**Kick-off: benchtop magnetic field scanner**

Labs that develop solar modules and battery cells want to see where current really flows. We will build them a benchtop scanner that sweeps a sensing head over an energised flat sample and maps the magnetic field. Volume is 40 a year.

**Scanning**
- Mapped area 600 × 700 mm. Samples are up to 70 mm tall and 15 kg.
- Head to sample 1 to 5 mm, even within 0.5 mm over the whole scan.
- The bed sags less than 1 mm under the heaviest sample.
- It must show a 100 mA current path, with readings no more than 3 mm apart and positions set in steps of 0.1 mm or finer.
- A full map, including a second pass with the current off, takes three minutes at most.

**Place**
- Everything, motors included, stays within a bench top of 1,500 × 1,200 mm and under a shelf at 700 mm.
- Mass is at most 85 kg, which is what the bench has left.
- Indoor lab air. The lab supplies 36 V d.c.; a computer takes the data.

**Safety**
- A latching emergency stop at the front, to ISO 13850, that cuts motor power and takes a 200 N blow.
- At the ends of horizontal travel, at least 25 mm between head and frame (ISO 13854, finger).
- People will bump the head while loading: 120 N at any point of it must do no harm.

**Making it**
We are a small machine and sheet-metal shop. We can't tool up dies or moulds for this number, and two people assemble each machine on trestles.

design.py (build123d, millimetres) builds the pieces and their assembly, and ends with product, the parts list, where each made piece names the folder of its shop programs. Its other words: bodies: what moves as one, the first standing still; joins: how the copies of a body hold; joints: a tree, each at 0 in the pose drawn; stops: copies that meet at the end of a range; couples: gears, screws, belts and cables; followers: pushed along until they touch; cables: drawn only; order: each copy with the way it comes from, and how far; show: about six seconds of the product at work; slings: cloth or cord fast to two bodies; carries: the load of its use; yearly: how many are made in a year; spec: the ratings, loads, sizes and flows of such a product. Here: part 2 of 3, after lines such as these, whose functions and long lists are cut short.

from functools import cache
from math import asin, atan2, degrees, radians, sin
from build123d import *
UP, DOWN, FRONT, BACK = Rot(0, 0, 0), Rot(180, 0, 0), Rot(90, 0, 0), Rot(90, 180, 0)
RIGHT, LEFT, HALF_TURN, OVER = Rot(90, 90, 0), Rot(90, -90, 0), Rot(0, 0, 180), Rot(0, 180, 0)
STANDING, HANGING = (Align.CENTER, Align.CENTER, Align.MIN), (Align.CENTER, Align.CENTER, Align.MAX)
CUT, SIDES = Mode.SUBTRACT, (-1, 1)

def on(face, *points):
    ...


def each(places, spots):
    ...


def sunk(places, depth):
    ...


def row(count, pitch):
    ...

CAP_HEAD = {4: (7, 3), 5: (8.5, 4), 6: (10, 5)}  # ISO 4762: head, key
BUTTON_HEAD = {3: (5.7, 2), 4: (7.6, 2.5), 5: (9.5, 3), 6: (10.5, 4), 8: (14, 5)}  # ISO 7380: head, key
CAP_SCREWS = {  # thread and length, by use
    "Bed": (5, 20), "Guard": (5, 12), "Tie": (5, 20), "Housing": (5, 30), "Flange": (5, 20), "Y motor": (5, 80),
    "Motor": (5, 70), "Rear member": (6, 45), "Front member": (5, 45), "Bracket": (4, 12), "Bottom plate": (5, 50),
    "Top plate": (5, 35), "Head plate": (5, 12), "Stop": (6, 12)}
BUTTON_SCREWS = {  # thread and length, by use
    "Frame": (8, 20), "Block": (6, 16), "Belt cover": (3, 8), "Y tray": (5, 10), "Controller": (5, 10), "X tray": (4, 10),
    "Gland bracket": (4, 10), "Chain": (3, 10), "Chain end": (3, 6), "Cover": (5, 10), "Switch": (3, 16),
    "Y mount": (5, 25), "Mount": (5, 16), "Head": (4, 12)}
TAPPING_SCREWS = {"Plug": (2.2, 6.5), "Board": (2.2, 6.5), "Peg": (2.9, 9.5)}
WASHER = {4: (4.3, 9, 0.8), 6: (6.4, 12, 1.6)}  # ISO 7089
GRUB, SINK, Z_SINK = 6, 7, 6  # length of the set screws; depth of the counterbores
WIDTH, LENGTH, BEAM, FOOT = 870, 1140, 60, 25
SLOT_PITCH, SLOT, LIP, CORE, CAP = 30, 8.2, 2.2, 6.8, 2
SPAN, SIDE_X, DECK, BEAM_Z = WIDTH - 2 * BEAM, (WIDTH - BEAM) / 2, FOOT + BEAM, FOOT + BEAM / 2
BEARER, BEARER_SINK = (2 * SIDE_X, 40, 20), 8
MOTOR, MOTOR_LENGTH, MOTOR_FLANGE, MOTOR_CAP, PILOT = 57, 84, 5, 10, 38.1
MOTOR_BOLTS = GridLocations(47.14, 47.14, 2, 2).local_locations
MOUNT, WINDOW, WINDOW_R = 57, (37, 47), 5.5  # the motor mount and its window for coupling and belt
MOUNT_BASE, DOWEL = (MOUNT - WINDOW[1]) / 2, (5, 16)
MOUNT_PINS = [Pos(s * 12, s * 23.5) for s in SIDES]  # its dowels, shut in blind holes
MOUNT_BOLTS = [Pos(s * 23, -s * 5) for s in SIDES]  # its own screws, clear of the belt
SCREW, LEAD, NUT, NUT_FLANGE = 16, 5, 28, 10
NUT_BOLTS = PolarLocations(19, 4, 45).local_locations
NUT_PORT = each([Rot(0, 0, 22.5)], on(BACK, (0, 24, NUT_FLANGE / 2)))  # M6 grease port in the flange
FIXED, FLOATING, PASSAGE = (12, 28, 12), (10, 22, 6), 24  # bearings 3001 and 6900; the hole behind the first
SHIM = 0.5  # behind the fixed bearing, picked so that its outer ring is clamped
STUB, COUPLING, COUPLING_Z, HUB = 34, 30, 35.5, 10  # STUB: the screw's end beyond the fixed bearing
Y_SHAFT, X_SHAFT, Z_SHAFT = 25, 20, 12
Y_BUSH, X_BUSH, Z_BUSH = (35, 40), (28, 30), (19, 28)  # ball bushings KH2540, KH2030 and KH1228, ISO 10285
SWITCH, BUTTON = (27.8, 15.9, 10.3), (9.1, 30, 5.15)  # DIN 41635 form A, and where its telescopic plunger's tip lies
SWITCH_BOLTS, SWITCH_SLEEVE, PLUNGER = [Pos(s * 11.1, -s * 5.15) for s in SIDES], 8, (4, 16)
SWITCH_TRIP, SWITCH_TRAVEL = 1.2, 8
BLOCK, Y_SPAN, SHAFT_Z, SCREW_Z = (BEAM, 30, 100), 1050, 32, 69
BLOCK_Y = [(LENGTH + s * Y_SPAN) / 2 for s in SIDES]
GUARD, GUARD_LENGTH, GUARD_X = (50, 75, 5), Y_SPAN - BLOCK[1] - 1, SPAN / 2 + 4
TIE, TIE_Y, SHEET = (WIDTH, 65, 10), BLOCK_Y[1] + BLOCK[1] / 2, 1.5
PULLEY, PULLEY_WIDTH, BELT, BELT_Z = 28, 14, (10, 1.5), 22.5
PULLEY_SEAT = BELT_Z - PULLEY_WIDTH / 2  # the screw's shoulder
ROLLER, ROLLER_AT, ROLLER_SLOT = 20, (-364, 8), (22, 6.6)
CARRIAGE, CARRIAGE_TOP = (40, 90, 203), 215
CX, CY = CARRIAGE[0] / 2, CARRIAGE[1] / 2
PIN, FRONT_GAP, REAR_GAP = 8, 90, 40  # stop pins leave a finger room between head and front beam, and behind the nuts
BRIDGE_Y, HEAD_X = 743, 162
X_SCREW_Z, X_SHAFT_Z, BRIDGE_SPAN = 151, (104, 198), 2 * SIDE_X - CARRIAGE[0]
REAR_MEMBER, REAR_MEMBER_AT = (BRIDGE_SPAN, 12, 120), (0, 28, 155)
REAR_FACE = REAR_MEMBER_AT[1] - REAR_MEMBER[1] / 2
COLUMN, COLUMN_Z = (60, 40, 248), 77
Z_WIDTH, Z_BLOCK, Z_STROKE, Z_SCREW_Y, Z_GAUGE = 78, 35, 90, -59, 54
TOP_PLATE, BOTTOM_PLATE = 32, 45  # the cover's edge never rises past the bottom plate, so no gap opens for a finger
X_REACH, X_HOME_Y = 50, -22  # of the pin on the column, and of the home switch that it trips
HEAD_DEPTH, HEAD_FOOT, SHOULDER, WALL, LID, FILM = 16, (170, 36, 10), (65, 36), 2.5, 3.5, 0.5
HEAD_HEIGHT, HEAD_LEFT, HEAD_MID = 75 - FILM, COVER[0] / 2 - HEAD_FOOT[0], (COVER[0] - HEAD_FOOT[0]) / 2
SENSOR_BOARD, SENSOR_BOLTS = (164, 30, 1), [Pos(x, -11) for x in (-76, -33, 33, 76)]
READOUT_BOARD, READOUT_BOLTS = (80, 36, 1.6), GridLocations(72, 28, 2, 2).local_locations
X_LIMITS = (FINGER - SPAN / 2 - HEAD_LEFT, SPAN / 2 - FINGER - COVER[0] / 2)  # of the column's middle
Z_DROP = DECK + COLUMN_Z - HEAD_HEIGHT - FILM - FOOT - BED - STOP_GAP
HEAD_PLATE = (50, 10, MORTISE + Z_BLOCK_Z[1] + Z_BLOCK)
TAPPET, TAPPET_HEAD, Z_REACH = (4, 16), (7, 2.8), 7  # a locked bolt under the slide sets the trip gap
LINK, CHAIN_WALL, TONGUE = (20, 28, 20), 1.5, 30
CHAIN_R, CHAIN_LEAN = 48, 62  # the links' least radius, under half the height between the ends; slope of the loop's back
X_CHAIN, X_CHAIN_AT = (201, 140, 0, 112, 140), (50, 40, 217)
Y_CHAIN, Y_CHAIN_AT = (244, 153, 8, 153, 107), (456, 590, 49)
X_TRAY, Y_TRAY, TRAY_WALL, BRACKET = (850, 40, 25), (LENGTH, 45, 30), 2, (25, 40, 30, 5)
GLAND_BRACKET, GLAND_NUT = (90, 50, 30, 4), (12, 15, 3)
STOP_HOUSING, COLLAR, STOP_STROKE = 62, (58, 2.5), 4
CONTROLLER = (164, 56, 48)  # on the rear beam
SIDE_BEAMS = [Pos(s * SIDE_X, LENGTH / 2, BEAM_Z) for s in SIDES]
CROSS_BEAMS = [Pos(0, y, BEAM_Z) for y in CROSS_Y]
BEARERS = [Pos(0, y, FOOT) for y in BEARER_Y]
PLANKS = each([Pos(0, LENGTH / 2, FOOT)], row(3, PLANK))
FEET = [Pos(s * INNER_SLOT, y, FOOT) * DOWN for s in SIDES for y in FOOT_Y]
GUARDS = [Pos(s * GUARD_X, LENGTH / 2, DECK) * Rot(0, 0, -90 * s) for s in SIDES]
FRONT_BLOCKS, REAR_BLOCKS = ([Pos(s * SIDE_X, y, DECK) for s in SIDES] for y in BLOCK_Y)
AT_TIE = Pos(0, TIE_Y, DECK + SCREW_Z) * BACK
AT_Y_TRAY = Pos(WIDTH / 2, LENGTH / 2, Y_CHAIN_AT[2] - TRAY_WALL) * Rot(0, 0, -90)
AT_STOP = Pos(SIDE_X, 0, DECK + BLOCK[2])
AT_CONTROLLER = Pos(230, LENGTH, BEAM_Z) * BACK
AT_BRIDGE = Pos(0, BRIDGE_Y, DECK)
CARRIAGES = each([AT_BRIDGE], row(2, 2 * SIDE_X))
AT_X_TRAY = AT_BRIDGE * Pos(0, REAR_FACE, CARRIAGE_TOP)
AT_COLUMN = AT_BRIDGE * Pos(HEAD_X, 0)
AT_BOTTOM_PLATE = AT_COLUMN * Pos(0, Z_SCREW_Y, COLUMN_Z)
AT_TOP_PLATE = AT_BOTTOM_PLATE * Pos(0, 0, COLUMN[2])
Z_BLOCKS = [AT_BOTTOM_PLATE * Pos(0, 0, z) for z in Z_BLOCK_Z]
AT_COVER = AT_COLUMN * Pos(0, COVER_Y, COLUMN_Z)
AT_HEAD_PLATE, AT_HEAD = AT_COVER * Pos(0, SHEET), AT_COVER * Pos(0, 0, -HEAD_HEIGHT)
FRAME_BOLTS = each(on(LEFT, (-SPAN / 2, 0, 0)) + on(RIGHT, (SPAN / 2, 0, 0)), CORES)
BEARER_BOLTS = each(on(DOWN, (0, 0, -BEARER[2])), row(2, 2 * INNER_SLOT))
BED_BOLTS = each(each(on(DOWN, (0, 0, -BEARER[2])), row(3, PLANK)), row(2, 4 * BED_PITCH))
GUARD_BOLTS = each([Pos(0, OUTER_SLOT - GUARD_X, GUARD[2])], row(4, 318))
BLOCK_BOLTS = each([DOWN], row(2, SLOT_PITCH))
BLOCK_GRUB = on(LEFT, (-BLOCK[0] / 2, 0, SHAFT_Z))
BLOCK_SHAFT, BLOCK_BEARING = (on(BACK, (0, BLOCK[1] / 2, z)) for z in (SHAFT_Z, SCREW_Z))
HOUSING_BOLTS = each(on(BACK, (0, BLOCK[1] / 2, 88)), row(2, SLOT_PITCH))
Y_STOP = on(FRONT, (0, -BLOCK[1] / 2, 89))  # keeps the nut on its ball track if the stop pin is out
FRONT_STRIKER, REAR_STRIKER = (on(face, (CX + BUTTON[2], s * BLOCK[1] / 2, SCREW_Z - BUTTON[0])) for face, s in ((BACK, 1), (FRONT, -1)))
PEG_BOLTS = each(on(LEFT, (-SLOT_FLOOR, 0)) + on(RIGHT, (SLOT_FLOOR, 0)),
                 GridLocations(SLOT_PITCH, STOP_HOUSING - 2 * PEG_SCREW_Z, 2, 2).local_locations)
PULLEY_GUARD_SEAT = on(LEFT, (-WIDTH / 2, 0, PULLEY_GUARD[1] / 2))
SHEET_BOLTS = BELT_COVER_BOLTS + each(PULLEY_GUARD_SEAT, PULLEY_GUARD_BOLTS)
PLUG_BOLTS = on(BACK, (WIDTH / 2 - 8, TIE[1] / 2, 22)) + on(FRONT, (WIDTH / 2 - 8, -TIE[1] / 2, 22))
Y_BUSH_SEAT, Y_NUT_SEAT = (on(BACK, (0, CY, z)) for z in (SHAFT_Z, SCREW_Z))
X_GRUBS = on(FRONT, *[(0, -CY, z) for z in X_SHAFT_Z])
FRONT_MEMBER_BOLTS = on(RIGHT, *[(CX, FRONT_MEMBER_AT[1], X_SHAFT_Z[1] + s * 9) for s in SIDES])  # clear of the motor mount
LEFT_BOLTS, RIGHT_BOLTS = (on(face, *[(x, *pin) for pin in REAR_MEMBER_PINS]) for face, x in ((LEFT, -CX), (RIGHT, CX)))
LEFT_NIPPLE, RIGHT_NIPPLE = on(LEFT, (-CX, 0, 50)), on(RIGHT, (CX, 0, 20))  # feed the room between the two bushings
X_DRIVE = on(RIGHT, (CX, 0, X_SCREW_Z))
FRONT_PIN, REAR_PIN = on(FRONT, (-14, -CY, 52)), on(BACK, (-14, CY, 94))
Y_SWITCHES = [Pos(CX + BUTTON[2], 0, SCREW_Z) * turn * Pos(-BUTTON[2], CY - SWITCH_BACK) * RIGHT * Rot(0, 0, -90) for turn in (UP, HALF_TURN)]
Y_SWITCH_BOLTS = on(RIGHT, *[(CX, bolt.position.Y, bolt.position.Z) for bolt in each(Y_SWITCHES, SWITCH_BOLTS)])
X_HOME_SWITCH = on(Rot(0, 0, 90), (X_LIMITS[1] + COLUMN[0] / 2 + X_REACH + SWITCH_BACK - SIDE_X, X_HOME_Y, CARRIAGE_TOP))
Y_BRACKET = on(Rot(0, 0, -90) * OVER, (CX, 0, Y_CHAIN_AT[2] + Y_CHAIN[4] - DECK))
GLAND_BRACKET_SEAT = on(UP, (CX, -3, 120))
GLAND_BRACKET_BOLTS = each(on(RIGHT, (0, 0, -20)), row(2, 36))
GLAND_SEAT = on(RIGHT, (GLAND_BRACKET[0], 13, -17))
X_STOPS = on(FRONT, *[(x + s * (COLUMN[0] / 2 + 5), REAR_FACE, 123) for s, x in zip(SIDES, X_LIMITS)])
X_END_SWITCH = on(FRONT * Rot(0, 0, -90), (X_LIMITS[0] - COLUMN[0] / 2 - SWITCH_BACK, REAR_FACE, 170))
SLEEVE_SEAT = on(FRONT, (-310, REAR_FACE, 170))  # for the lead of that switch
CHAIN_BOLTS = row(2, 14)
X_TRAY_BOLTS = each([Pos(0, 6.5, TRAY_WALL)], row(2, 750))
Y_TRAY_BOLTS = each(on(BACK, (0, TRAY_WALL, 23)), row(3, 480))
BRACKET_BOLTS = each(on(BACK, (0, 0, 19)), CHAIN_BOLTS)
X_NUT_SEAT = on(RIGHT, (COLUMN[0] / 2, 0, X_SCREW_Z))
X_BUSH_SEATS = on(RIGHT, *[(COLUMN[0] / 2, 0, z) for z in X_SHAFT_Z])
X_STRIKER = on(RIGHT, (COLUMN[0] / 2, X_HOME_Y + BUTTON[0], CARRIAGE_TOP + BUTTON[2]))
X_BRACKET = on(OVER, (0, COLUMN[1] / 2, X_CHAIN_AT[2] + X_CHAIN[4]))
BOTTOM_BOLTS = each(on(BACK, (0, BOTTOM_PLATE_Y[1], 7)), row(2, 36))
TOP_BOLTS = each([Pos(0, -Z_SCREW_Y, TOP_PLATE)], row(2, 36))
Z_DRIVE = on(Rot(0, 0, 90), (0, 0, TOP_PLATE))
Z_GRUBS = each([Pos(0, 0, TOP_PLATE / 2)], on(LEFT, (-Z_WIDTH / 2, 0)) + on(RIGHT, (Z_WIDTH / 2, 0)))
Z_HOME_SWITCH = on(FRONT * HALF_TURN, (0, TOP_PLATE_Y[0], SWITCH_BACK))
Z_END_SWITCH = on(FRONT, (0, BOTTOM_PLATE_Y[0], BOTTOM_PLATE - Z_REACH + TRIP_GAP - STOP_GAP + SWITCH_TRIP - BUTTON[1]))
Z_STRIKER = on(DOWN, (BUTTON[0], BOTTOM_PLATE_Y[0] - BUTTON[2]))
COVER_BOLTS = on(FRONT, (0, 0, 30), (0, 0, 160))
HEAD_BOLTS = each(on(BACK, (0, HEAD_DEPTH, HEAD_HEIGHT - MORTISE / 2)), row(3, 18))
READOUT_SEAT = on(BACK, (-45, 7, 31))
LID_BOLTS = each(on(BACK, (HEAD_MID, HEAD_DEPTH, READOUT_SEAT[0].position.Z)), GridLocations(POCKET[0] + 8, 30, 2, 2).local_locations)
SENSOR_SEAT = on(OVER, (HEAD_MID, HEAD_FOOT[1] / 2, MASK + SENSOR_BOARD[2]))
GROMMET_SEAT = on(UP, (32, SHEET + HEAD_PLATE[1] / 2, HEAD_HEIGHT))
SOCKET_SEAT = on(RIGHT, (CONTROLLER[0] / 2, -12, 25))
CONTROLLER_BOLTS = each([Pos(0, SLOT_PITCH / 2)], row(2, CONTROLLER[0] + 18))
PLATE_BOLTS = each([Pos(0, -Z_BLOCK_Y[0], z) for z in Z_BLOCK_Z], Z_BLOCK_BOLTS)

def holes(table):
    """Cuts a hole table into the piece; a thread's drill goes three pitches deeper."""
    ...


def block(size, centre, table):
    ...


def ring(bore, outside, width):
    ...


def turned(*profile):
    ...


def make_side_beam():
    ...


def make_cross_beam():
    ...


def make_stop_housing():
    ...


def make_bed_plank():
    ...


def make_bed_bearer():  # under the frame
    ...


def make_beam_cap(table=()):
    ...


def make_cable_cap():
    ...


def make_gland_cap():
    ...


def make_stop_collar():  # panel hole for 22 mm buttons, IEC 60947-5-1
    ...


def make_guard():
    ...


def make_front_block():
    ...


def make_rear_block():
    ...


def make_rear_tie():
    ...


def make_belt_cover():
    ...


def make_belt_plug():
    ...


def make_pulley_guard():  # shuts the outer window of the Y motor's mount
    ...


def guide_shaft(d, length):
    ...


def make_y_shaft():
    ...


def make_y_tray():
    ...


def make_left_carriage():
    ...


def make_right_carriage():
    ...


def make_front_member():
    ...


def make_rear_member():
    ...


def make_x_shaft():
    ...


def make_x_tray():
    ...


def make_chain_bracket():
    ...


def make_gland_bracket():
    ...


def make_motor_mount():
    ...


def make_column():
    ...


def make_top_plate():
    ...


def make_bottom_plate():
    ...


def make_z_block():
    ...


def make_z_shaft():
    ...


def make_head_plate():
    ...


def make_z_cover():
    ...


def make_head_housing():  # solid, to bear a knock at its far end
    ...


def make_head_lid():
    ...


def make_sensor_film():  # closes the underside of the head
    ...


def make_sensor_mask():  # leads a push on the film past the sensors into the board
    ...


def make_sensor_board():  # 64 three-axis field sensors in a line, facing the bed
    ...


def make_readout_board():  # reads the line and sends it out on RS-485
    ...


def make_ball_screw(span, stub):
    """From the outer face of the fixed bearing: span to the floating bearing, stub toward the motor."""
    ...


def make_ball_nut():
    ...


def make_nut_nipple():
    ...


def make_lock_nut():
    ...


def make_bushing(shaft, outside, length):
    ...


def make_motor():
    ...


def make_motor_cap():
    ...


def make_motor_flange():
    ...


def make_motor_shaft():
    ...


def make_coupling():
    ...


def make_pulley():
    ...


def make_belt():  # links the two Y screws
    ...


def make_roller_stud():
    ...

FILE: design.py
def make_chain(back, loop, fall, along, above):
    pitch, width, height = LINK
    with BuildLine() as path:
        lower = Line((-TONGUE / 2, height / 2), (-back, height / 2))
        bend = JernArc(lower @ 1, (-1, 0), CHAIN_R, CHAIN_LEAN - 180)
        rise = PolarLine(bend @ 1, (loop - 2 * CHAIN_R) / sin(radians(CHAIN_LEAN)), CHAIN_LEAN)
        run = JernArc(rise @ 1, rise % 1, CHAIN_R, -CHAIN_LEAN - fall)
        if fall:
            run = PolarLine(run @ 1, ((run @ 1).Y - above - height / 2) / sin(radians(fall)), -fall)
        Line(run @ 1, (along - TONGUE / 2, above + height / 2))
    count = round(path.wire().length / pitch)
    pins = [path.wire() @ (k / count) for k in range(count + 1)]
    links = [Location((a + b) / 2, degrees(atan2((b - a).Y, (b - a).X))) for a, b in zip(pins, pins[1:])]
    with BuildPart() as chain:
        with BuildSketch(Plane.XZ.offset(width / 2)):  # outer cheeks
            with Locations(links):
                RectangleRounded(pitch - 3, height, 4)
        extrude(amount=-1)
        with BuildSketch(Plane.XZ.offset(width / 2 - 1)):  # inner cheeks, round the pins
            with Locations(pins[1:-1]):
                Circle(height / 2 - 1)
        extrude(amount=-1)
        with BuildSketch(Plane.XZ):  # cross bars, cable, end tongues and plugs
            with Locations(links):
                with GridLocations(0, height - CHAIN_WALL, 1, 2):
                    Rectangle(9, CHAIN_WALL)
            trace(path.line, CHAIN_WALL)
            with Locations((0, 0), (along, above)):
                with Locations((-4, 0)):
                    Rectangle(TONGUE + 8, CHAIN_WALL, align=(Align.CENTER, Align.MIN))
                with Locations((-TONGUE / 2, 0)):
                    Rectangle(6, 16, align=(Align.MAX, Align.MIN))
        extrude(amount=width / 2 - 1)
        mirror(about=Plane.XZ)
        holes([("drill", 3.4, CHAIN_WALL, each([Pos(0, 0, CHAIN_WALL), Pos(along, 0, above + CHAIN_WALL)], CHAIN_BOLTS))])
    return chain.part

def make_switch():
    mouth = sunk(on(BACK, BUTTON), SWITCH_TRAVEL + 0.5)
    with BuildPart() as switch:
        with BuildSketch():
            RectangleRounded(*SWITCH[:2], 2)
            with Locations(SWITCH_BOLTS):
                Circle(1.6, mode=CUT)
        extrude(amount=SWITCH[2])
        with Locations(mouth):
            Cylinder(SWITCH_SLEEVE / 2, PLUNGER[1], align=HANGING)
        holes([("drill", PLUNGER[0] + 0.1, PLUNGER[1], mouth)])
    return switch.part


def make_switch_button():
    radius, length = PLUNGER[0] / 2, PLUNGER[1]
    return turned((0, -length), (radius, -length), (radius, -0.5), (radius - 0.5, 0), (0, 0))


def make_stop_switch():
    return turned((0, -36), (10, -36), (10, -14), (11, -14), (11, 0), (14, 0), (14, 2), (11.5, 4), (11.5, 15),
                  (5.05, 15), (5.05, 2), (0, 2))


def make_stop_button():
    return turned((0, 6), (5, 6), (5, 20), (12, 20), (12, 14), (15, 14), (15, 23), (14, 25), (10, 26.5), (0, 27))


def make_controller():
    length, width, height = CONTROLLER
    with BuildPart() as controller:
        Box(length + 36, width, 2, align=STANDING)
        Box(length, width, height, align=STANDING)
        with Locations((0, 0, height)):
            with GridLocations(10, 0, 15, 1):  # cooling fins
                Box(6, width, 8, align=HANGING, mode=CUT)
        with Locations(CONTROLLER_BOLTS):
            Hole(2.75)
        holes([("drill", 8, 14, SOCKET_SEAT)])
    return controller.part


def make_power_socket():
    return turned((0, -13), (3.25, -13), (3.25, -8), (4, -8), (4, 0), (5, 0), (5, 2), (2.85, 2), (2.85, -7), (1, -7), (1, 1), (0, 1))


def make_strain_relief():  # grips the head's cable
    return turned((2.5, -4), (4.5, -4), (4.5, -WALL), (3.5, -WALL), (3.5, 0), (4.5, 0), (4.5, 2), (3.2, 14), (2.5, 14))


def make_foot():
    return turned((0, -8), (2.5, -8), (2.5, 0), (15, 0), (12.5, FOOT), (0, FOOT))


def make_grease_nipple():
    return turned((0, -5), (2.5, -5), (2.5, 0), (4, 0), (4, 3), (2, 4), (2, 6), (3.2, 7.5), (2, 10), (0, 10))


def make_gland():
    return turned((2.5, -8), (6, -8), (6, 0), (8.3, 0), (8.3, 3.5), (6, 3.5), (6, 5.5), (8.3, 5.5), (8.3, 16), (6, 22), (2.5, 22))


def make_slot_nut():
    with BuildPart() as nut:
        with BuildSketch(Plane.YZ):
            Polygon((0, -0.5), (0, -8), (4.8, -8), (8, -4.8), (8, -LIP), (3.9, -LIP), (3.9, -0.5), align=None)
            mirror(about=Plane.YZ)
        extrude(amount=8, both=True)
        Hole(2.5)
    return nut.part


def make_screw(use):
    button = use in BUTTON_SCREWS
    d, length = (BUTTON_SCREWS if button else CAP_SCREWS)[use]
    head, key = (BUTTON_HEAD if button else CAP_HEAD)[d]
    height = 0.55 * d if button else d
    with BuildPart() as screw:
        Cylinder(head / 2, height, align=STANDING)
        fillet(screw.edges().sort_by(Axis.Z)[-1], 0.45 * d if button else 0.1 * d)
        Cylinder(d / 2, length, align=HANGING)
        with BuildSketch(Plane.XY.offset(height)):
            RegularPolygon(key / 2, 6, major_radius=False)
        extrude(amount=-0.55 * height, mode=CUT)
    return screw.part


def make_block_screw():  # its flange bears on the slot's lips, with room to set the block to the bridge
    with BuildPart() as screw:
        add(make_screw("Block"))
        Cylinder(6.8, 1.2, align=STANDING)
    return screw.part


def make_set_screw(d):
    with BuildPart() as screw:
        Cylinder(d / 2, GRUB, align=HANGING)
        chamfer(screw.edges().sort_by(Axis.Z)[0], 0.12 * d)
        with BuildSketch():
            RegularPolygon(d / 4, 6, major_radius=False)
        extrude(amount=-2.3, mode=CUT)
    return screw.part


def make_tapping_screw(use):
    d, length = TAPPING_SCREWS[use]
    head = [(d * r, d * z) for r, z in ((0.5, 0), (0.95, 0), (0.95, 0.45), (0.6, 0.8), (0, 0.8))]
    return turned((0, -length), (0.1 * d, -length), (d / 2, 0.8 * d - length), *head)


def make_nut(d, flats, height):
    with BuildPart() as nut:
        with BuildSketch():
            RegularPolygon(flats / 2, 6, major_radius=False)
        extrude(amount=height)
        Hole(d / 2)
    return nut.part


def make_pin(flats, length, d=5, stud=8):  # stops the bridge or trips a limit switch
    with BuildPart() as pin:
        with BuildSketch():
            RegularPolygon(flats / 2, 6, major_radius=False)
        extrude(amount=length)
        Cylinder(d / 2, stud, align=HANGING)
    return pin.part


def make_cable_clip():
    return block((10, 9, 7), (0, 0, 3.5), [("drill", 5, 10, on(RIGHT, (5, 0, 3.5))), ("drill", 2.8, 10, on(RIGHT, (5, 0, 6.5)))])


def make_clip():
    with BuildPart() as clip:
        add(ring(7, 14, 0.9))
        with Locations((5, 0)):
            Box(10, 5.8, 2, mode=CUT)
    return clip.part


# Where the bought parts stand; the screws are listed as left Y, right Y, X, Z
LEFT_SIDE, RIGHT_SIDE = CARRIAGES[:1], CARRIAGES[1:]
DRIVES = each(REAR_BLOCKS, BLOCK_BEARING) + each(RIGHT_SIDE, X_DRIVE) + each([AT_TOP_PLATE], Z_DRIVE)
# The right Y screw ends deeper in its block, to run clear of the stop housing
SPANS = (Y_SPAN + 21, Y_SPAN + 19, 2 * SIDE_X + 2, COLUMN[2] + TOP_PLATE - BOTTOM_PLATE + 4)
FAR_ENDS = [drive * Pos(0, 0, -span - FLOATING[2]) for drive, span in zip(DRIVES, SPANS)]
NUTS = each(CARRIAGES, Y_NUT_SEAT) + each([AT_COLUMN], X_NUT_SEAT) + [Z_BLOCKS[1] * DOWN]
MOUNTS = sunk(DRIVES[1:2], -TIE[2]) + DRIVES[2:]
MOTORS, COUPLINGS, PULLEYS = sunk(MOUNTS, -MOUNT), sunk(MOUNTS, -COUPLING_Z), sunk(DRIVES[:2], -BELT_Z)
AT_ROLLER = AT_TIE * Pos(ROLLER_AT)
SWITCHES = (each(RIGHT_SIDE, Y_SWITCHES + X_HOME_SWITCH) + each([AT_BRIDGE], X_END_SWITCH)
            + each([AT_TOP_PLATE], Z_HOME_SWITCH) + each([AT_BOTTOM_PLATE], Z_END_SWITCH))
SWITCH_SCREWS = sunk(each(RIGHT_SIDE, Y_SWITCH_BOLTS) + each(SWITCHES[2:], SWITCH_BOLTS), -SWITCH[2])
Y_BUSHINGS = sunk(each(CARRIAGES, Y_BUSH_SEAT + on(FRONT, (0, -CY, SHAFT_Z))), Y_BUSH[1])
X_BUSHINGS = sunk(each([AT_COLUMN], X_BUSH_SEATS + sunk(X_BUSH_SEATS, X_BUSH[1])), X_BUSH[1])
CABLE_CLIPS = (each(each([AT_BRIDGE], on(BACK, (25, REAR_FACE + REAR_MEMBER[1], 170))), row(3, 280))
               + each([AT_COLUMN], on(LEFT * Rot(0, 0, 90), *[(-COLUMN[0] / 2, -15, z) for z in (127, 175)]))
               + each(MOUNTS[2:], on(FRONT * Rot(0, 0, 90), (23, -MOTOR / 2, 38)))
               + each([AT_HEAD_PLATE], on(RIGHT * Rot(0, 0, 90), *[(HEAD_PLATE[0] / 2, 5, z) for z in (50, 195)])))
BRACKETS = each(RIGHT_SIDE, Y_BRACKET) + each([AT_COLUMN], X_BRACKET)
CHAINS = [Pos(Y_CHAIN_AT) * Rot(0, 0, 90), AT_BRIDGE * Pos(X_CHAIN_AT)]
CHAIN_ENDS = [at * Pos(chain[3], 0, chain[4]) for at, chain in zip(CHAINS, (Y_CHAIN, X_CHAIN))]
AT_GLAND_BRACKET = CARRIAGES[1] * GLAND_BRACKET_SEAT[0]
AT_GLAND_CAP = AT_STOP * Pos(0, 0, -STOP_HOUSING) * DOWN
GLANDS = [AT_GLAND_CAP * Pos(0, 0, CAP), AT_GLAND_BRACKET * GLAND_SEAT[0]]
BEAM_ENDS = on(FRONT, (0, -LENGTH / 2)) + on(BACK, (0, LENGTH / 2))
SLOT_NUTS = (each(sunk(each(BEARERS, BEARER_BOLTS), BEARER[2]) + FEET, [Rot(0, 0, 90)]) + sunk(each(GUARDS, GUARD_BOLTS), GUARD[2])
             + sunk(each([AT_Y_TRAY], Y_TRAY_BOLTS), TRAY_WALL) + each([AT_CONTROLLER], CONTROLLER_BOLTS)
             + each(sunk(each(FRONT_BLOCKS[1:], HOUSING_BOLTS), BLOCK[1]), [Rot(0, 0, 90)]))
SHAFT_GRUBS = (sunk(each(FRONT_BLOCKS + REAR_BLOCKS, BLOCK_GRUB), (BLOCK[0] - Y_SHAFT) / 2 - GRUB)
               + sunk(each(CARRIAGES, X_GRUBS), CY - X_SHAFT / 2 - GRUB)
               + sunk(each([AT_BOTTOM_PLATE, AT_TOP_PLATE], Z_GRUBS), (Z_WIDTH - Z_GAUGE - Z_SHAFT) / 2 - GRUB))
HUB_GRUBS = each(PULLEYS, on(RIGHT, (4.5 + GRUB, 0))) + each(COUPLINGS, on(RIGHT, (4.5 + GRUB, 0, -HUB), (3.5 + GRUB, 0, HUB)))
BOARD_SCREWS = each([AT_HEAD], sunk(each(SENSOR_SEAT, SENSOR_BOLTS), -SENSOR_BOARD[2])
                    + sunk(each(READOUT_SEAT, READOUT_BOLTS), -READOUT_BOARD[2]) + sunk(LID_BOLTS, 2))

if __name__ == "__main__":
    def copies(piece, places):
        return [place * piece for place in places]

    assembly = Compound(children=[
        *copies(make_side_beam(), SIDE_BEAMS),  # Side beam
        *copies(make_cross_beam(), CROSS_BEAMS),  # Cross beam
        *copies(make_beam_cap(), each(SIDE_BEAMS[:1], BEAM_ENDS)),  # Beam cap
        *copies(make_cable_cap(), each(SIDE_BEAMS[1:], BEAM_ENDS)),  # Cable cap
        *copies(make_bed_bearer(), BEARERS),  # Bed bearer
        *copies(make_bed_plank(), PLANKS),  # Bed plank
        *copies(make_foot(), FEET),  # Foot
        *copies(make_guard(), GUARDS),  # Guard
        *copies(make_front_block(), FRONT_BLOCKS),  # Front block
        *copies(make_rear_block(), REAR_BLOCKS),  # Rear block
        *copies(make_y_shaft(), each(each(REAR_BLOCKS, BLOCK_SHAFT), [DOWN])),  # Y shaft
        AT_TIE * make_rear_tie(),  # Rear tie-1
        AT_TIE * make_belt_cover(),  # Belt cover-1
        AT_TIE * make_belt_plug(),  # Belt plug-1
        AT_TIE * PULLEY_GUARD_SEAT[0] * make_pulley_guard(),  # Pulley guard-1
        AT_Y_TRAY * make_y_tray(),  # Y tray-1
        CARRIAGES[0] * make_left_carriage(),  # Left carriage-1
        CARRIAGES[1] * make_right_carriage(),  # Right carriage-1
        AT_BRIDGE * make_front_member(),  # Front member-1
        AT_BRIDGE * make_rear_member(),  # Rear member-1
        *copies(make_x_shaft(), [CARRIAGES[0] * Pos(-CX, 0, z) * RIGHT for z in X_SHAFT_Z]),  # X shaft
        AT_X_TRAY * make_x_tray(),  # X tray-1
        *copies(make_chain_bracket(), BRACKETS),  # Chain bracket
        AT_GLAND_BRACKET * make_gland_bracket(),  # Gland bracket-1
        AT_COLUMN * make_column(),  # Column-1
        AT_TOP_PLATE * make_top_plate(),  # Top plate-1
        AT_BOTTOM_PLATE * make_bottom_plate(),  # Bottom plate-1
        *copies(make_z_shaft(), each([AT_BOTTOM_PLATE], row(2, Z_GAUGE))),  # Z shaft
        *copies(make_z_block(), Z_BLOCKS),  # Z block
        AT_HEAD_PLATE * make_head_plate(),  # Head plate-1
        AT_COVER * make_z_cover(),  # Z cover-1
        AT_HEAD * make_head_housing(),  # Head housing-1
        AT_HEAD * make_head_lid(),  # Head lid-1
        AT_HEAD * Pos(HEAD_MID, HEAD_FOOT[1] / 2, -FILM) * make_sensor_film(),  # Sensor film-1
        AT_HEAD * SENSOR_SEAT[0] * Pos(0, 0, SENSOR_BOARD[2]) * make_sensor_mask(),  # Sensor mask-1
        AT_HEAD * SENSOR_SEAT[0] * make_sensor_board(),  # Sensor board-1
        AT_HEAD * READOUT_SEAT[0] * make_readout_board(),  # Readout board-1
        AT_STOP * Pos(0, 0, -STOP_HOUSING / 2) * make_stop_housing(),  # Stop housing-1
        AT_STOP * make_stop_collar(),  # Stop collar-1
        AT_GLAND_CAP * make_gland_cap(),  # Gland cap-1
        AT_STOP * Pos(0, 0, COLLAR[1]) * make_stop_switch(),  # Stop switch-1
        AT_STOP * Pos(0, 0, COLLAR[1]) * make_stop_button(),  # Stop button-1
        AT_STOP * DOWN * ring(22, 28, 6),  # Panel nut-1
        DRIVES[0] * make_ball_screw(SPANS[0], 30),  # Left Y screw-1

        DRIVES[1] * make_ball_screw(SPANS[1], STUB + TIE[2]),  # Right Y screw-1
        DRIVES[2] * make_ball_screw(SPANS[2], STUB),  # X screw-1
        DRIVES[3] * make_ball_screw(SPANS[3], STUB),  # Z screw-1
        *copies(make_ball_nut(), NUTS),  # Ball nut
        *copies(make_nut_nipple(), each(NUTS, NUT_PORT)),  # Nut nipple
        *copies(ring(SCREW + 0.2, NUT + 0.1, 7), sunk(each(CARRIAGES, Y_NUT_SEAT), CARRIAGE[1])),  # Wiper
        *copies(ring(20, FIXED[1] - 0.2, SHIM), sunk(DRIVES, FIXED[2] + SHIM)),  # Bearing shim
        *copies(ring(17.1, *FIXED[1:]), sunk(DRIVES, FIXED[2])),  # Fixed bearing outer
        *copies(ring(FIXED[0], 17, FIXED[2]), sunk(DRIVES, FIXED[2])),  # Fixed bearing inner
        *copies(make_lock_nut(), DRIVES),  # Lock nut
        *copies(ring(13.9, *FLOATING[1:]), FAR_ENDS),  # Floating bearing outer
        *copies(ring(FLOATING[0], 13.8, FLOATING[2]), FAR_ENDS),  # Floating bearing inner
        *copies(make_clip(), sunk(FAR_ENDS, 0.9)),  # Clip
        *copies(make_bushing(Y_SHAFT, *Y_BUSH), Y_BUSHINGS),  # Y bushing
        *copies(make_bushing(X_SHAFT, *X_BUSH), X_BUSHINGS),  # Bushing
        *copies(make_bushing(Z_SHAFT, *Z_BUSH), sunk(each(Z_BLOCKS, row(2, Z_GAUGE)), (Z_BUSH[1] - Z_BLOCK) / 2)),  # Z bushing
        *copies(make_motor_mount(), MOUNTS),  # Motor mount
        *copies(make_motor(), MOTORS),  # Motor
        *copies(make_motor_flange(), MOTORS),  # Motor flange
        *copies(make_motor_cap(), MOTORS),  # Motor cap
        *copies(make_motor_shaft(), MOTORS),  # Motor shaft
        *copies(make_coupling(), COUPLINGS),  # Coupling
        *copies(make_pulley(), PULLEYS),  # Pulley
        AT_TIE * Pos(0, 0, BELT_Z) * make_belt(),  # Belt-1
        AT_ROLLER * make_roller_stud(),  # Roller stud-1
        AT_ROLLER * Pos(0, 0, BELT_Z - 6) * ring(8.06, ROLLER, 12),  # Roller-1
        AT_ROLLER * DOWN * ring(*WASHER[6]),  # Roller washer-1
        AT_ROLLER * DOWN * Pos(0, 0, WASHER[6][2]) * make_nut(6, 10, 7),  # Roller nut-1
        CHAINS[0] * make_chain(*Y_CHAIN),  # Y cable chain-1
        CHAINS[1] * make_chain(*X_CHAIN),  # X cable chain-1
        *copies(make_switch(), SWITCHES),  # Limit switch
        *copies(make_switch_button(), each(SWITCHES, on(BACK, BUTTON))),  # Switch button
        AT_CONTROLLER * make_controller(),  # Controller-1
        AT_CONTROLLER * SOCKET_SEAT[0] * make_power_socket(),  # Power socket-1
        AT_HEAD * GROMMET_SEAT[0] * make_strain_relief(),  # Strain relief-1
        *copies(make_gland(), GLANDS),  # Gland
        *copies(make_nut(*GLAND_NUT), each(sunk(GLANDS[:1], CAP) + sunk(GLANDS[1:], GLAND_BRACKET[3]), [DOWN])),  # Gland nut
        *copies(make_cable_clip(), CABLE_CLIPS),  # Cable clip
        AT_BRIDGE * SLEEVE_SEAT[0] * DOWN * ring(3.2, 6.4, REAR_MEMBER[1]),  # Cable sleeve-1
        *copies(make_grease_nipple(), each(LEFT_SIDE, LEFT_NIPPLE) + each(RIGHT_SIDE, RIGHT_NIPPLE)),  # Grease nipple
        *copies(guide_shaft(DOWEL[0], DOWEL[1] + TIE[2]), sunk(each(DRIVES[1:2], MOUNT_PINS), DOWEL[1] / 2)),  # Y dowel
        *copies(guide_shaft(*DOWEL), sunk(each(DRIVES[2:], MOUNT_PINS), DOWEL[1] / 2)),  # Dowel
        *copies(make_slot_nut(), SLOT_NUTS),  # Slot nut
        *copies(make_screw("Frame"), sunk(each(CROSS_BEAMS, FRAME_BOLTS), -LIP)),  # Frame screw
        *copies(make_block_screw(), sunk(each(FRONT_BLOCKS + REAR_BLOCKS, BLOCK_BOLTS), -LIP)),  # Block screw
        *copies(make_screw("Bed"), sunk(each(BEARERS, BEARER_BOLTS) + each(BEARERS, BED_BOLTS), BEARER_SINK)),  # Bed screw
        *copies(make_screw("Guard"), each(GUARDS, GUARD_BOLTS)),  # Guard screw
        *copies(make_screw("Tie"), sunk(each(DRIVES[:1], MOTOR_BOLTS), -TIE[2])),  # Tie screw
        *copies(make_screw("Belt cover"), sunk(each([AT_TIE], SHEET_BOLTS), -SHEET)),  # Belt cover screw
        *copies(make_screw("Y tray"), each([AT_Y_TRAY], Y_TRAY_BOLTS)),  # Y tray screw
        *copies(make_screw("Controller"), sunk(each([AT_CONTROLLER], CONTROLLER_BOLTS), -2)),  # Controller screw
        *copies(make_screw("Housing"), sunk(each(FRONT_BLOCKS[1:], HOUSING_BOLTS), SINK)),  # Housing screw
        *copies(make_screw("Flange"), sunk(each(NUTS, NUT_BOLTS), -NUT_FLANGE)),  # Flange screw
        *copies(make_screw("Y mount"), sunk(each(MOUNTS[:1], MOUNT_BOLTS), -MOUNT_BASE)),  # Y mount screw
        *copies(make_screw("Mount"), sunk(each(MOUNTS[1:], MOUNT_BOLTS), -MOUNT_BASE)),  # Mount screw
        *copies(make_screw("Y motor"), sunk(each(MOTORS[:1], MOTOR_BOLTS), -MOTOR_FLANGE)),  # Y motor screw
        *copies(make_screw("Motor"), sunk(each(MOTORS[1:], MOTOR_BOLTS), -MOTOR_FLANGE)),  # Motor screw
        *copies(make_screw("Rear member"), sunk(each(LEFT_SIDE, LEFT_BOLTS) + each(RIGHT_SIDE, RIGHT_BOLTS), SINK)),  # Rear member screw
        *copies(make_screw("Front member"), sunk(each(RIGHT_SIDE, FRONT_MEMBER_BOLTS), SINK)),  # Front member screw
        *copies(make_screw("X tray"), each([AT_X_TRAY], X_TRAY_BOLTS)),  # X tray screw
        *copies(make_screw("Bracket"), sunk(each(BRACKETS, BRACKET_BOLTS), -BRACKET[3])),  # Bracket screw
        *copies(make_screw("Gland bracket"), sunk(each([AT_GLAND_BRACKET], GLAND_BRACKET_BOLTS), -GLAND_BRACKET[3])),  # Gland bracket screw
        *copies(make_screw("Chain"), sunk(each(CHAINS, CHAIN_BOLTS), -CHAIN_WALL)),  # Chain screw
        *copies(make_screw("Chain end"), sunk(each(CHAIN_ENDS, CHAIN_BOLTS), -CHAIN_WALL)),  # Chain end screw
        *copies(make_nut(3, 5.5, 4), each(sunk(each(CHAINS, CHAIN_BOLTS), TRAY_WALL), [DOWN])),  # Chain nut
        *copies(make_screw("Bottom plate"), sunk(each([AT_BOTTOM_PLATE], BOTTOM_BOLTS), -COLUMN[1])),  # Bottom plate screw
        *copies(make_screw("Top plate"), sunk(each([AT_TOP_PLATE], TOP_BOLTS), SINK)),  # Top plate screw
        *copies(make_screw("Head plate"), sunk(each([AT_HEAD_PLATE], PLATE_BOLTS), Z_SINK)),  # Head plate screw
        *copies(make_screw("Cover"), each([AT_COVER], COVER_BOLTS)),  # Cover screw
        *copies(ring(*WASHER[4]), each([AT_HEAD], HEAD_BOLTS)),  # Head washer
        *copies(make_screw("Head"), sunk(each([AT_HEAD], HEAD_BOLTS), -WASHER[4][2])),  # Head screw
        *copies(make_tapping_screw("Plug"), sunk(each([AT_TIE], PLUG_BOLTS), -SHEET)),  # Plug screw
        *copies(make_tapping_screw("Board"), BOARD_SCREWS),  # Board screw
        *copies(make_tapping_screw("Peg"), each(sunk([AT_STOP], STOP_HOUSING / 2), PEG_BOLTS)),  # Peg screw
        *copies(make_screw("Switch"), SWITCH_SCREWS),  # Switch screw
        *copies(make_screw("Stop"), each(REAR_BLOCKS, Y_STOP) + each([AT_BRIDGE], X_STOPS)),  # Stop screw
        *copies(make_pin(PIN, FRONT_GAP), each(RIGHT_SIDE, FRONT_PIN) + each(FRONT_BLOCKS[1:], FRONT_STRIKER)),  # Front pin
        *copies(make_pin(PIN, REAR_GAP), each(RIGHT_SIDE, REAR_PIN) + each(REAR_BLOCKS[1:], REAR_STRIKER)),  # Rear pin
        AT_COLUMN * X_STRIKER[0] * make_pin(PIN, X_REACH),  # X striker-1
        Z_BLOCKS[0] * Z_STRIKER[0] * Pos(0, 0, Z_REACH - TAPPET_HEAD[1]) * make_pin(*TAPPET_HEAD, *TAPPET),  # Z striker-1
        Z_BLOCKS[0] * Z_STRIKER[0] * make_nut(TAPPET[0], TAPPET_HEAD[0], 2),  # Striker nut-1
        *copies(make_set_screw(5), SHAFT_GRUBS),  # Shaft set screw
        *copies(make_set_screw(4), HUB_GRUBS),  # Hub set screw
    ])


PX, MX, PY, MY, PZ, MZ = (1, 0, 0), (-1, 0, 0), (0, 1, 0), (0, -1, 0), (0, 0, 1), (0, 0, -1)


def ids(piece, first=1, last=0):
    return [f"{piece}-{k}" for k in range(first, max(first, last) + 1)]


def put(way, travel, piece, *numbers):
    return {"put": ids(piece, *numbers) if isinstance(piece, str) else piece, "from": way, "travel": travel}


def group(name, path, *steps):
    """Built aside, then brought in; the path is listed from its place outward."""
    return [{"group": name, "steps": steps}, {"put": ["@" + name], "path": path}]


def within(steps):
    return [copy for step in steps for copy in step.get("put") or within(step["steps"]) if copy[0] != "@"]


def made(material, finish, *names):
    return {name: {"folder": name.lower().replace(" ", "_"), "material": material, "finish": finish} for name in names}


def bought(what, material="steel C45", finish="steel", **more):
    return {"bought": what, "material": material, "finish": finish, **more}


def thread(male, d, pitch, start, end):
    return {"male": male, "d": d, "pitch": pitch, "from": start, "to": end}


BALL_SCREWS, TO_MOTOR, FROM_MOTOR = ("Left Y screw", "Right Y screw", "X screw", "Z screw"), (PY, PY, PX, PZ), (MY, MY, MX, MZ)


def fit_screw(n, way):
    return [put(way, SPANS[n - 1] + 60, ids(BALL_SCREWS[n - 1]) + ids("Ball nut", n)), put(way, 25, "Flange screw", 4 * n - 3, 4 * n),
            put((NUTS[n - 1] * NUT_PORT[0]).z_axis.direction, 10, "Nut nipple", n),
            put(FROM_MOTOR[n - 1], 15, ids("Floating bearing inner", n) + ids("Floating bearing outer", n)),
            put(tuple(round(v) for v in -DRIVES[n - 1].x_axis.direction), 12, "Clip", n)]


def fit_bearing(n):
    return [put(TO_MOTOR[n - 1], 60, "Bearing shim", n),
            put(TO_MOTOR[n - 1], 60, ids("Fixed bearing inner", n) + ids("Fixed bearing outer", n)),
            put(TO_MOTOR[n - 1], 50, "Lock nut", n)]


def fit_mount(n, dowels, screws):  # the screws go in by the windows, their key through the motor's flange
    return [put(TO_MOTOR[n], 30, *dowels), put(TO_MOTOR[n], 100, "Motor mount", n),
            *[{"put": [screw], "path": [Vector(TO_MOTOR[n]) * 28, MOUNTS[n - 1].x_axis.direction * 15 * s]}
              for s, screw in zip(SIDES, ids(*screws))]]


def fit_motor(n, side, *screws):
    return [put(TO_MOTOR[n], 50, "Coupling", n),
            put(TO_MOTOR[n], 40, [f"Motor{part}-{n}" for part in ("", " flange", " cap", " shaft")]),
            put(TO_MOTOR[n], 170, *screws), put(side, 25, "Hub set screw", 2 * n + 1, 2 * n + 2)]


def fit_switch(n, way):
    return [put(way, 12, ids("Limit switch", n) + ids("Switch button", n)), put(way, 20, "Switch screw", 2 * n - 1, 2 * n)]


def bush_carriage(piece, n):
    return [put(PZ, 0, piece), put(PY, 50, "Y bushing", 2 * n - 1), put(MY, 50, ids("Y bushing", 2 * n) + ids("Wiper", n))]


def bush_z_block(n):
    return [put(PZ, 0, "Z block", n), put(PZ, 40, "Z bushing", 2 * n - 1, 2 * n)]


def fit_block(piece, n, screw, way):
    return group(f"{piece} {n}", [(0, 70 * way[1], 0)], put(PZ, 0, piece, n), put(MZ, 25, "Block screw", screw, screw + 1))


# Order of assembly, on trestles: slide, column and bridge are built aside, one into the next; the head goes on last, closed and tested.
# The screws of frame, end blocks and ball nuts go in loose and are tightened once all is in line
SLIDE_STEPS = [
    *bush_z_block(2), *fit_screw(4, MZ), put(MY, 20, "Head plate"), *group("lower block", [(0, 0, -160)], *bush_z_block(1)),
    put(MY, 25, "Head plate screw", 1, 4), put(PX, 10, "Cable clip", 7, 8),
    *group("tappet", [(0, 0, -20)], put(PZ, 0, "Z striker"), put(PZ, 20, "Striker nut"))]
HEAD_STEPS = [
    *group("head", [(0, 0, -25), (0, -60, 0)],
           put(PZ, 0, "Head housing"), put(PZ, 10, "Strain relief"), put(PY, 30, "Readout board"), put(PY, 20, "Board screw", 5, 8),
           put(MZ, 20, "Sensor board"), put(MZ, 20, "Board screw", 1, 4), put(MZ, 10, "Sensor mask"), put(MZ, 10, "Sensor film"),
           put(PY, 30, "Head lid"), put(PY, 20, "Board screw", 9, 12)),
    put(PY, 190, "Head washer", 1, 3), put(PY, 190, "Head screw", 1, 3), put(MY, 90, "Z cover"), put(MY, 20, "Cover screw", 1, 2)]

COLUMN_STEPS = [
    put(PZ, 0, "Column"), put(PX, 40, "Bushing", 1, 2), put(MX, 40, "Bushing", 3, 4),
    put(MY, 20, "Bottom plate"), put(PY, 60, "Bottom plate screw", 1, 2),
    *fit_switch(6, MY), *group("slide", [(0, 0, 25), (0, -120, 0)], *SLIDE_STEPS),
    put(PZ, 290, "Z shaft", 1, 2), put(PZ, 75, "Top plate"), put(PZ, 50, "Top plate screw", 1, 2),
    put(MX, 15, ["Shaft set screw-9", "Shaft set screw-11"]), put(PX, 15, ["Shaft set screw-10", "Shaft set screw-12"]),
    *fit_switch(5, MY), *fit_bearing(4), *fit_mount(3, ("Dowel", 3, 4), ("Mount screw", 3, 4)), *fit_motor(3, PY, "Motor screw", 5, 8),
    put(PY, 20, "Chain bracket", 2), put(PY, 50, "Bracket screw", 3, 4), *fit_screw(3, PX),
    put(PX, 50, "X striker"), put(MX, 10, "Cable clip", 4, 5), put(PX, 10, "Cable clip", 6)]
BRIDGE_STEPS = [
    put(PZ, 0, "Rear member"), put(MY, 20, "Stop screw", 3, 4), *fit_switch(4, MY),
    put(PY, 25, ids("Cable clip", 1, 3) + ids("Cable sleeve")),
    *group("left carriage", [(-20, 0, 0)], *bush_carriage("Left carriage", 1)), put(MX, 60, "Rear member screw", 1, 2),
    *group("column", [(20, 0, 0), (0, -150, 0)], *COLUMN_STEPS),
    put(MX, 860, "X shaft", 1, 2),
    *group("right carriage", [(90, 0, 0)], *bush_carriage("Right carriage", 2), put(MY, 15, "Front pin"), put(PY, 15, "Rear pin")),
    put(PX, 60, "Rear member screw", 3, 4), put(MY, 45, "Shaft set screw", 5, 8),
    put(PX, 20, "Gland bracket"), {"put": ids("Gland bracket screw", 1, 2), "path": [(20, 0, 0), (0, 0, -40)]},
    put(PX, 20, "Gland", 2), put(MX, 15, "Gland nut", 2),
    *fit_bearing(3), *fit_mount(2, ("Dowel", 1, 2), ("Mount screw", 1, 2)), *fit_motor(2, PY, "Motor screw", 1, 4),
    put(PZ, 20, "X tray"), put(PZ, 40, "X tray screw", 1, 2), put(PX, 20, "Chain bracket"), put(PX, 50, "Bracket screw", 1, 2),
    *fit_switch(1, PX), *fit_switch(2, PX), *fit_switch(3, PZ),
    {"put": ["Front member-1"], "path": [(0, 0, 100), (-820, 0, 0)]}, put(PX, 60, "Front member screw", 1, 2),
    put(MX, 15, "Grease nipple"), put(PX, 15, "Grease nipple", 2),
    *fit_screw(1, PY), *fit_screw(2, PY), put(PY, 780, "Y shaft", 1, 2)]
ORDER = [
    put(PZ, 0, "Side beam", 1, 2), put(MY, LENGTH, "Slot nut", 1, 23),
    *group("front beam", [(0, -70, 0)], put(PZ, 0, "Cross beam"), put(MX, 25, "Frame screw", 1, 4), put(PX, 25, "Frame screw", 5, 8)),
    *group("rear beam", [(0, 70, 0)], put(PZ, 0, "Cross beam", 2), put(PX, 300, "Slot nut", 24, 25),
           put(MX, 25, "Frame screw", 9, 12), put(PX, 25, "Frame screw", 13, 16)),
    put(MZ, 20, ids("Bed bearer", 1, 4) + ids("Foot", 1, 4)), put(MZ, 35, "Bed screw", 1, 8),
    put(PZ, 70, "Bed plank", 1, 3), put(MZ, 35, "Bed screw", 9, 32), put(PZ, 20, "Guard", 1, 2), put(PZ, 90, "Guard screw", 1, 8),
    *fit_block("Rear block", 1, 5, PY), *fit_block("Rear block", 2, 7, PY), put(MY, 20, "Stop screw", 1, 2), put(MY, 20, "Rear pin", 2),
    *group("bridge", [(0, -90, 0), (0, 0, 200)], *BRIDGE_STEPS),
    *fit_block("Front block", 1, 1, MY), *fit_block("Front block", 2, 3, MY), put(PY, 20, "Front pin", 2), put(MX, 30, "Shaft set screw", 1, 4),
    *fit_bearing(1), *fit_bearing(2), put(PY, 60, "Rear tie"), put(PY, 30, "Tie screw", 1, 4),
    *fit_mount(1, ("Y dowel", 1, 2), ("Y mount screw", 1, 2)),
    put(PY, 60, "Pulley", 1, 2), put(MX, 30, "Hub set screw", 1, 2), {"put": ["Belt-1"], "in_place": "threaded"},
    put(PY, 45, ["Roller stud-1", "Roller-1"]), put(MY, 15, "Roller washer"), put(MY, 15, "Roller nut"),
    *fit_motor(1, MX, "Y motor screw", 1, 4), {"put": ["Belt cover-1"], "path": [(-16, 0, 0), (0, 40, 0)]},
    put(PZ, 15, "Belt cover screw", 1, 3), put(MZ, 15, "Belt cover screw", 4, 6),
    put(PX, 15, "Pulley guard"), put(PX, 15, "Belt cover screw", 7, 8),
    put(MX, 20, "Belt plug"), put(PZ, 10, "Plug screw"), put(MZ, 10, "Plug screw", 2),
    put(PX, 20, "Y tray"), {"put": ids("Y tray screw", 1, 3), "path": [(15, 0, 0), (0, 0, 25)]},
    put(PY, 20, "Controller"), put(PY, 60, "Controller screw", 1, 2), put(MX, 20, "Power socket"),
    {"put": ["Y cable chain-1"], "in_place": "threaded"}, put(PY, 50, "X cable chain"),  # both are laid in link by link
    put(PZ, 15, ids("Chain screw", 1, 4) + ids("Chain end screw", 1, 4)), put(MZ, 15, "Chain nut", 1, 4), *HEAD_STEPS,
    *group("stop", [(0, -30, 0)],
           put(PZ, 0, "Stop collar"), put(PZ, 45, ["Stop switch-1", "Stop button-1"]), put(MZ, 45, "Panel nut"),
           put(MZ, 45, "Stop housing"), put(MZ, 70, "Slot nut", 26, 27),
           *group("gland cap", [(0, 0, -20)], put(PZ, 0, "Gland cap"), put(MZ, 15, "Gland"), put(PZ, 20, "Gland nut")),
           put(MX, 25, "Peg screw", 1, 4), put(PX, 25, "Peg screw", 5, 8)),
    put(PY, 45, "Housing screw", 1, 2), put(MY, 20, ["Beam cap-1", "Cable cap-1"]), put(PY, 20, ["Beam cap-2", "Cable cap-2"])]

# What moves as one
BODIES = {"frame": ids("Y shaft", 1, 2) + ids("Floating bearing outer", 1, 2), "bridge": ids("Floating bearing outer", 3),
          "column": ids("Floating bearing outer", 4), "slide": [], "roller": ["Roller-1"], "stop button": ["Stop button-1"]}
BODIES |= {f"switch {n}": ids("Switch button", n) for n in range(1, 7)}
for n, name in enumerate(BALL_SCREWS, 1):
    BODIES[name.lower()] = (
        ids(name) + [f"{piece}-{n}" for piece in ("Fixed bearing inner", "Floating bearing inner", "Lock nut", "Clip")]
        + (ids("Pulley", n) + ids("Hub set screw", n) if n < 3 else [])
        + (ids("Coupling", n - 1) + ids("Motor shaft", n - 1) + ids("Hub set screw", 2 * n - 1, 2 * n) if n > 1 else []))
for name, riders in (("slide", within(SLIDE_STEPS + HEAD_STEPS)), ("column", within(COLUMN_STEPS) + ids("Chain end screw", 3, 4)),
                     ("bridge", within(BRIDGE_STEPS) + ids("Chain screw", 3, 4) + ids("Chain nut", 3, 4)
                      + ids("Chain end screw", 1, 2) + ids("X cable chain"))):
    BODIES[name] += [copy for copy in riders if not any(copy in body for body in BODIES.values())]

# Between these stops the head clears frame and bed at every height
RANGES = {"y": (BLOCK_Y[0] + BLOCK[1] / 2 + FRONT_GAP + CY - BRIDGE_Y, BLOCK_Y[1] - BLOCK[1] / 2 - REAR_GAP - CY - BRIDGE_Y),
          "x": (X_LIMITS[0] - HEAD_X, X_LIMITS[1] - HEAD_X), "z": (-Z_DROP, Z_STROKE - Z_DROP)}
FEED = LEAD / 360


def joint(name, kind, base, moves, place, **more):
    return {"name": name, "type": kind, "on": base, "moves": moves, "at": place.position, "axis": place.z_axis.direction, **more}


def cable(d, body, *points, finish="black rubber"):
    return {"d": d, "finish": finish, "through": [[p[4] if p[4:] else body, p[:3], p[3]] for p in points]}


LOOP_Z = 515  # the bend in the head's cable stays above its clip with the slide right down
CABLES = [  # each has two cores or more
    # From the controller to the Y motor, to the stop switch through the right beam, and to the Y chain
    cable(5, "frame", (290, 1165, 83, PZ), (376.5, 1256, 154, PX)),
    cable(5, "frame", (312, 1165, 42, PX), (405, 1142, 67, MY), (405, -2, 67, MY), (405, -12, 78, PZ), (405, 0, 99, PZ),
          (405, 0, 151.5, PZ), finish="light grey plastic"),
    cable(10, "frame", (312, 1172, 62, PX), (456, 1135, 55, MY), (456, 575, 59, MY)),
    # From the Y chain to the X chain, the X motor, both Y switches and both X switches
    cable(8, "bridge", (457, 728, 165, PY), (450, 815, 230, PZ), (425, 788, 309, MX), (35, 783, 311, MX)),
    cable(5, "bridge", (465, 728, 165, PY), (503, 753, 188, PX), (538, 753, 188, PX), (561, 750, 207.5, PZ)),
    cable(3, "bridge", (446, 728, 161, PY), (438, 738, 161, MX), (430, 729, 161, MY)),
    cable(3, "bridge", (446, 728, 166, PY), (430, 757, 164, PY)),
    cable(3, "bridge", (450, 728, 169, PY), (432, 790, 240, PZ), (428, 750, 302, MY), (416.5, 724, 305, MX)),
    cable(3, "bridge", (449, 728, 163, PY), (440, 805, 225, PZ), (410, 797, 255, MX), (320, 780.5, 255, MX), (-265, 780.5, 255, MX),
          (-298, 790, 255, MX), (-310, 778, 255, MY), (-310, 764, 255, MY), (-281.5, 759, 255, PX)),
    # From the X chain to the Z motor, both Z switches and, in a loop that rolls, the readout board
    cable(5, "column", (147, 773, 453, PX), (182, 770, 490, PZ), (157, 760, 566, PZ), (155, 712.5, 578, MY)),
    cable(3, "column", (147, 779, 449, PX), (194, 740, 446, MY), (194, 658, 449, MY), (184, 650, 453, MX), (170, 650, 441, MZ)),
    cable(3, "column", (147, 784, 449, PX), (162, 755, 447, MY), (128.5, 728, 438, MZ), (128.5, 728, 165, MZ), (128.5, 720, 157, MY),
          (128.5, 670, 157, MY), (148, 662, 171, PX)),
    cable(5, "column", (147, 790, 453, PX), (194, 740, 453, MY), (194, 707, 473, PZ), (194, 707, LOOP_Z, PZ),
          *[(*point, "slide") for point in (
              (194, 641.5, LOOP_Z, MZ), (190.5, 641.5, 365, MZ), (190.5, 641.5, 205, MZ), (194, 641.5, 178, MZ), (194, 641.5, 138.5, MZ),
              (174, 641.5, 118.5, MX), (157, 644, 118.5, MX))]),
    cable(1, "slide", *[(HEAD_X + HEAD_MID, *point) for point in (
        (643.6, 103.5, PY), (644.7, 105, PZ), (644.7, 112, PZ), (646.9, 112, MZ), (646.9, 103, MZ), (642, 97, MZ), (642, 91, MZ))])]

M5_STUD = [thread(True, 5, 0.8, (0, 0, 0), (0, 0, -8))]
BALL_SCREW = "ball screw 1605 with machined ends and flanged nut"
STEPPER = "stepper motor NEMA 23, 36 V 3 A, 2.2 Nm"
# No magnetic steel in the head, or in the bed under it
NON_MAGNETIC, STAINLESS = ("Head screw", "Head washer", "Board screw", "Bed screw"), {"material": "stainless steel 316", "finish": "steel"}
product = {
    "name": "Gantry magnetic field scanner",
    "yearly": 40,
    "pieces": {
        **made("aluminium 6063-T6", "aluminium", "Side beam", "Cross beam", "Stop housing", "Bed plank", "Bed bearer", "Guard",
               "Rear tie", "Front member", "Rear member", "X tray", "Y tray", "Chain bracket", "Head plate"),
        **made("aluminium 6061-T6", "aluminium", "Front block", "Rear block", "Left carriage", "Right carriage", "Column",
               "Top plate", "Bottom plate", "Z block", "Motor mount"),
        **made("aluminium 5052-H32", "aluminium", "Z cover", "Belt cover", "Pulley guard", "Gland bracket"),
        **made("hardened shaft steel", "steel", "Y shaft", "X shaft", "Z shaft"),  # sold ground, at 60 HRC
        **made("PA12", "black plastic", "Beam cap", "Cable cap", "Gland cap", "Belt plug"),
        **made("PA12", "#e6d23c plastic", "Stop collar"),
        **made("PA12", "#b8201c plastic", "Head housing", "Head lid"),
        **made("PET", "#b8201c plastic", "Sensor film"),
        **made("acrylic", "clear", "Sensor mask"),
        **made("FR4", "green plastic", "Sensor board", "Readout board"),
        **{name: bought(BALL_SCREW, threads=[thread(True, 12, 1, (0, 0, PULLEY_SEAT), (0, 0, -2)),
                                             thread(True, SCREW, LEAD, (0, 0, -14), (0, 0, 6 - span))])
           for name, span in zip(BALL_SCREWS, SPANS)},
        "Ball nut": bought(BALL_SCREW, threads=[thread(False, SCREW, LEAD, (0, 0, NUT_FLANGE), (0, 0, -32)),
                                                thread(False, 6, 1, NUT_PORT[0].position, sunk(NUT_PORT, 8)[0].position)]),
        "Nut nipple": bought("funnel grease nipple DIN 3405 A, M6", finish="zinc steel", threads=[thread(True, 6, 1, (0, 0, 0), (0, 0, -6.5))]),
        "Wiper": bought("wiper ring 16 x 28 x 7, steel case with NBR lip", "steel DC01", "black rubber", grams=8),
        **{f"Fixed bearing {part}": bought("double row angular contact ball bearing 3001-2RS", "bearing steel 100Cr6")
           for part in ("inner", "outer")},
        **{f"Floating bearing {part}": {"bought": "BEARING 6900"} for part in ("inner", "outer")},
        "Lock nut": bought("self-locking bearing nut M12x1", threads=[thread(False, 12, 1, (0, 0, 0), (0, 0, 7))]),
        "Bearing shim": bought("shim ring DIN 988 20 x 28 x 0.5"),
        "Y bushing": bought("linear ball bushing KH2540-P", "bearing steel 100Cr6", grams=66),  # its one seal faces outward
        "Bushing": bought("linear ball bushing KH2030-PP", "bearing steel 100Cr6", grams=33),
        "Z bushing": bought("linear ball bushing KH1228-PP", "bearing steel 100Cr6", grams=19),
        "Motor": bought(STEPPER, finish="black paint", grams=1050),
        "Motor flange": bought(STEPPER, "aluminium A380", "aluminium"),
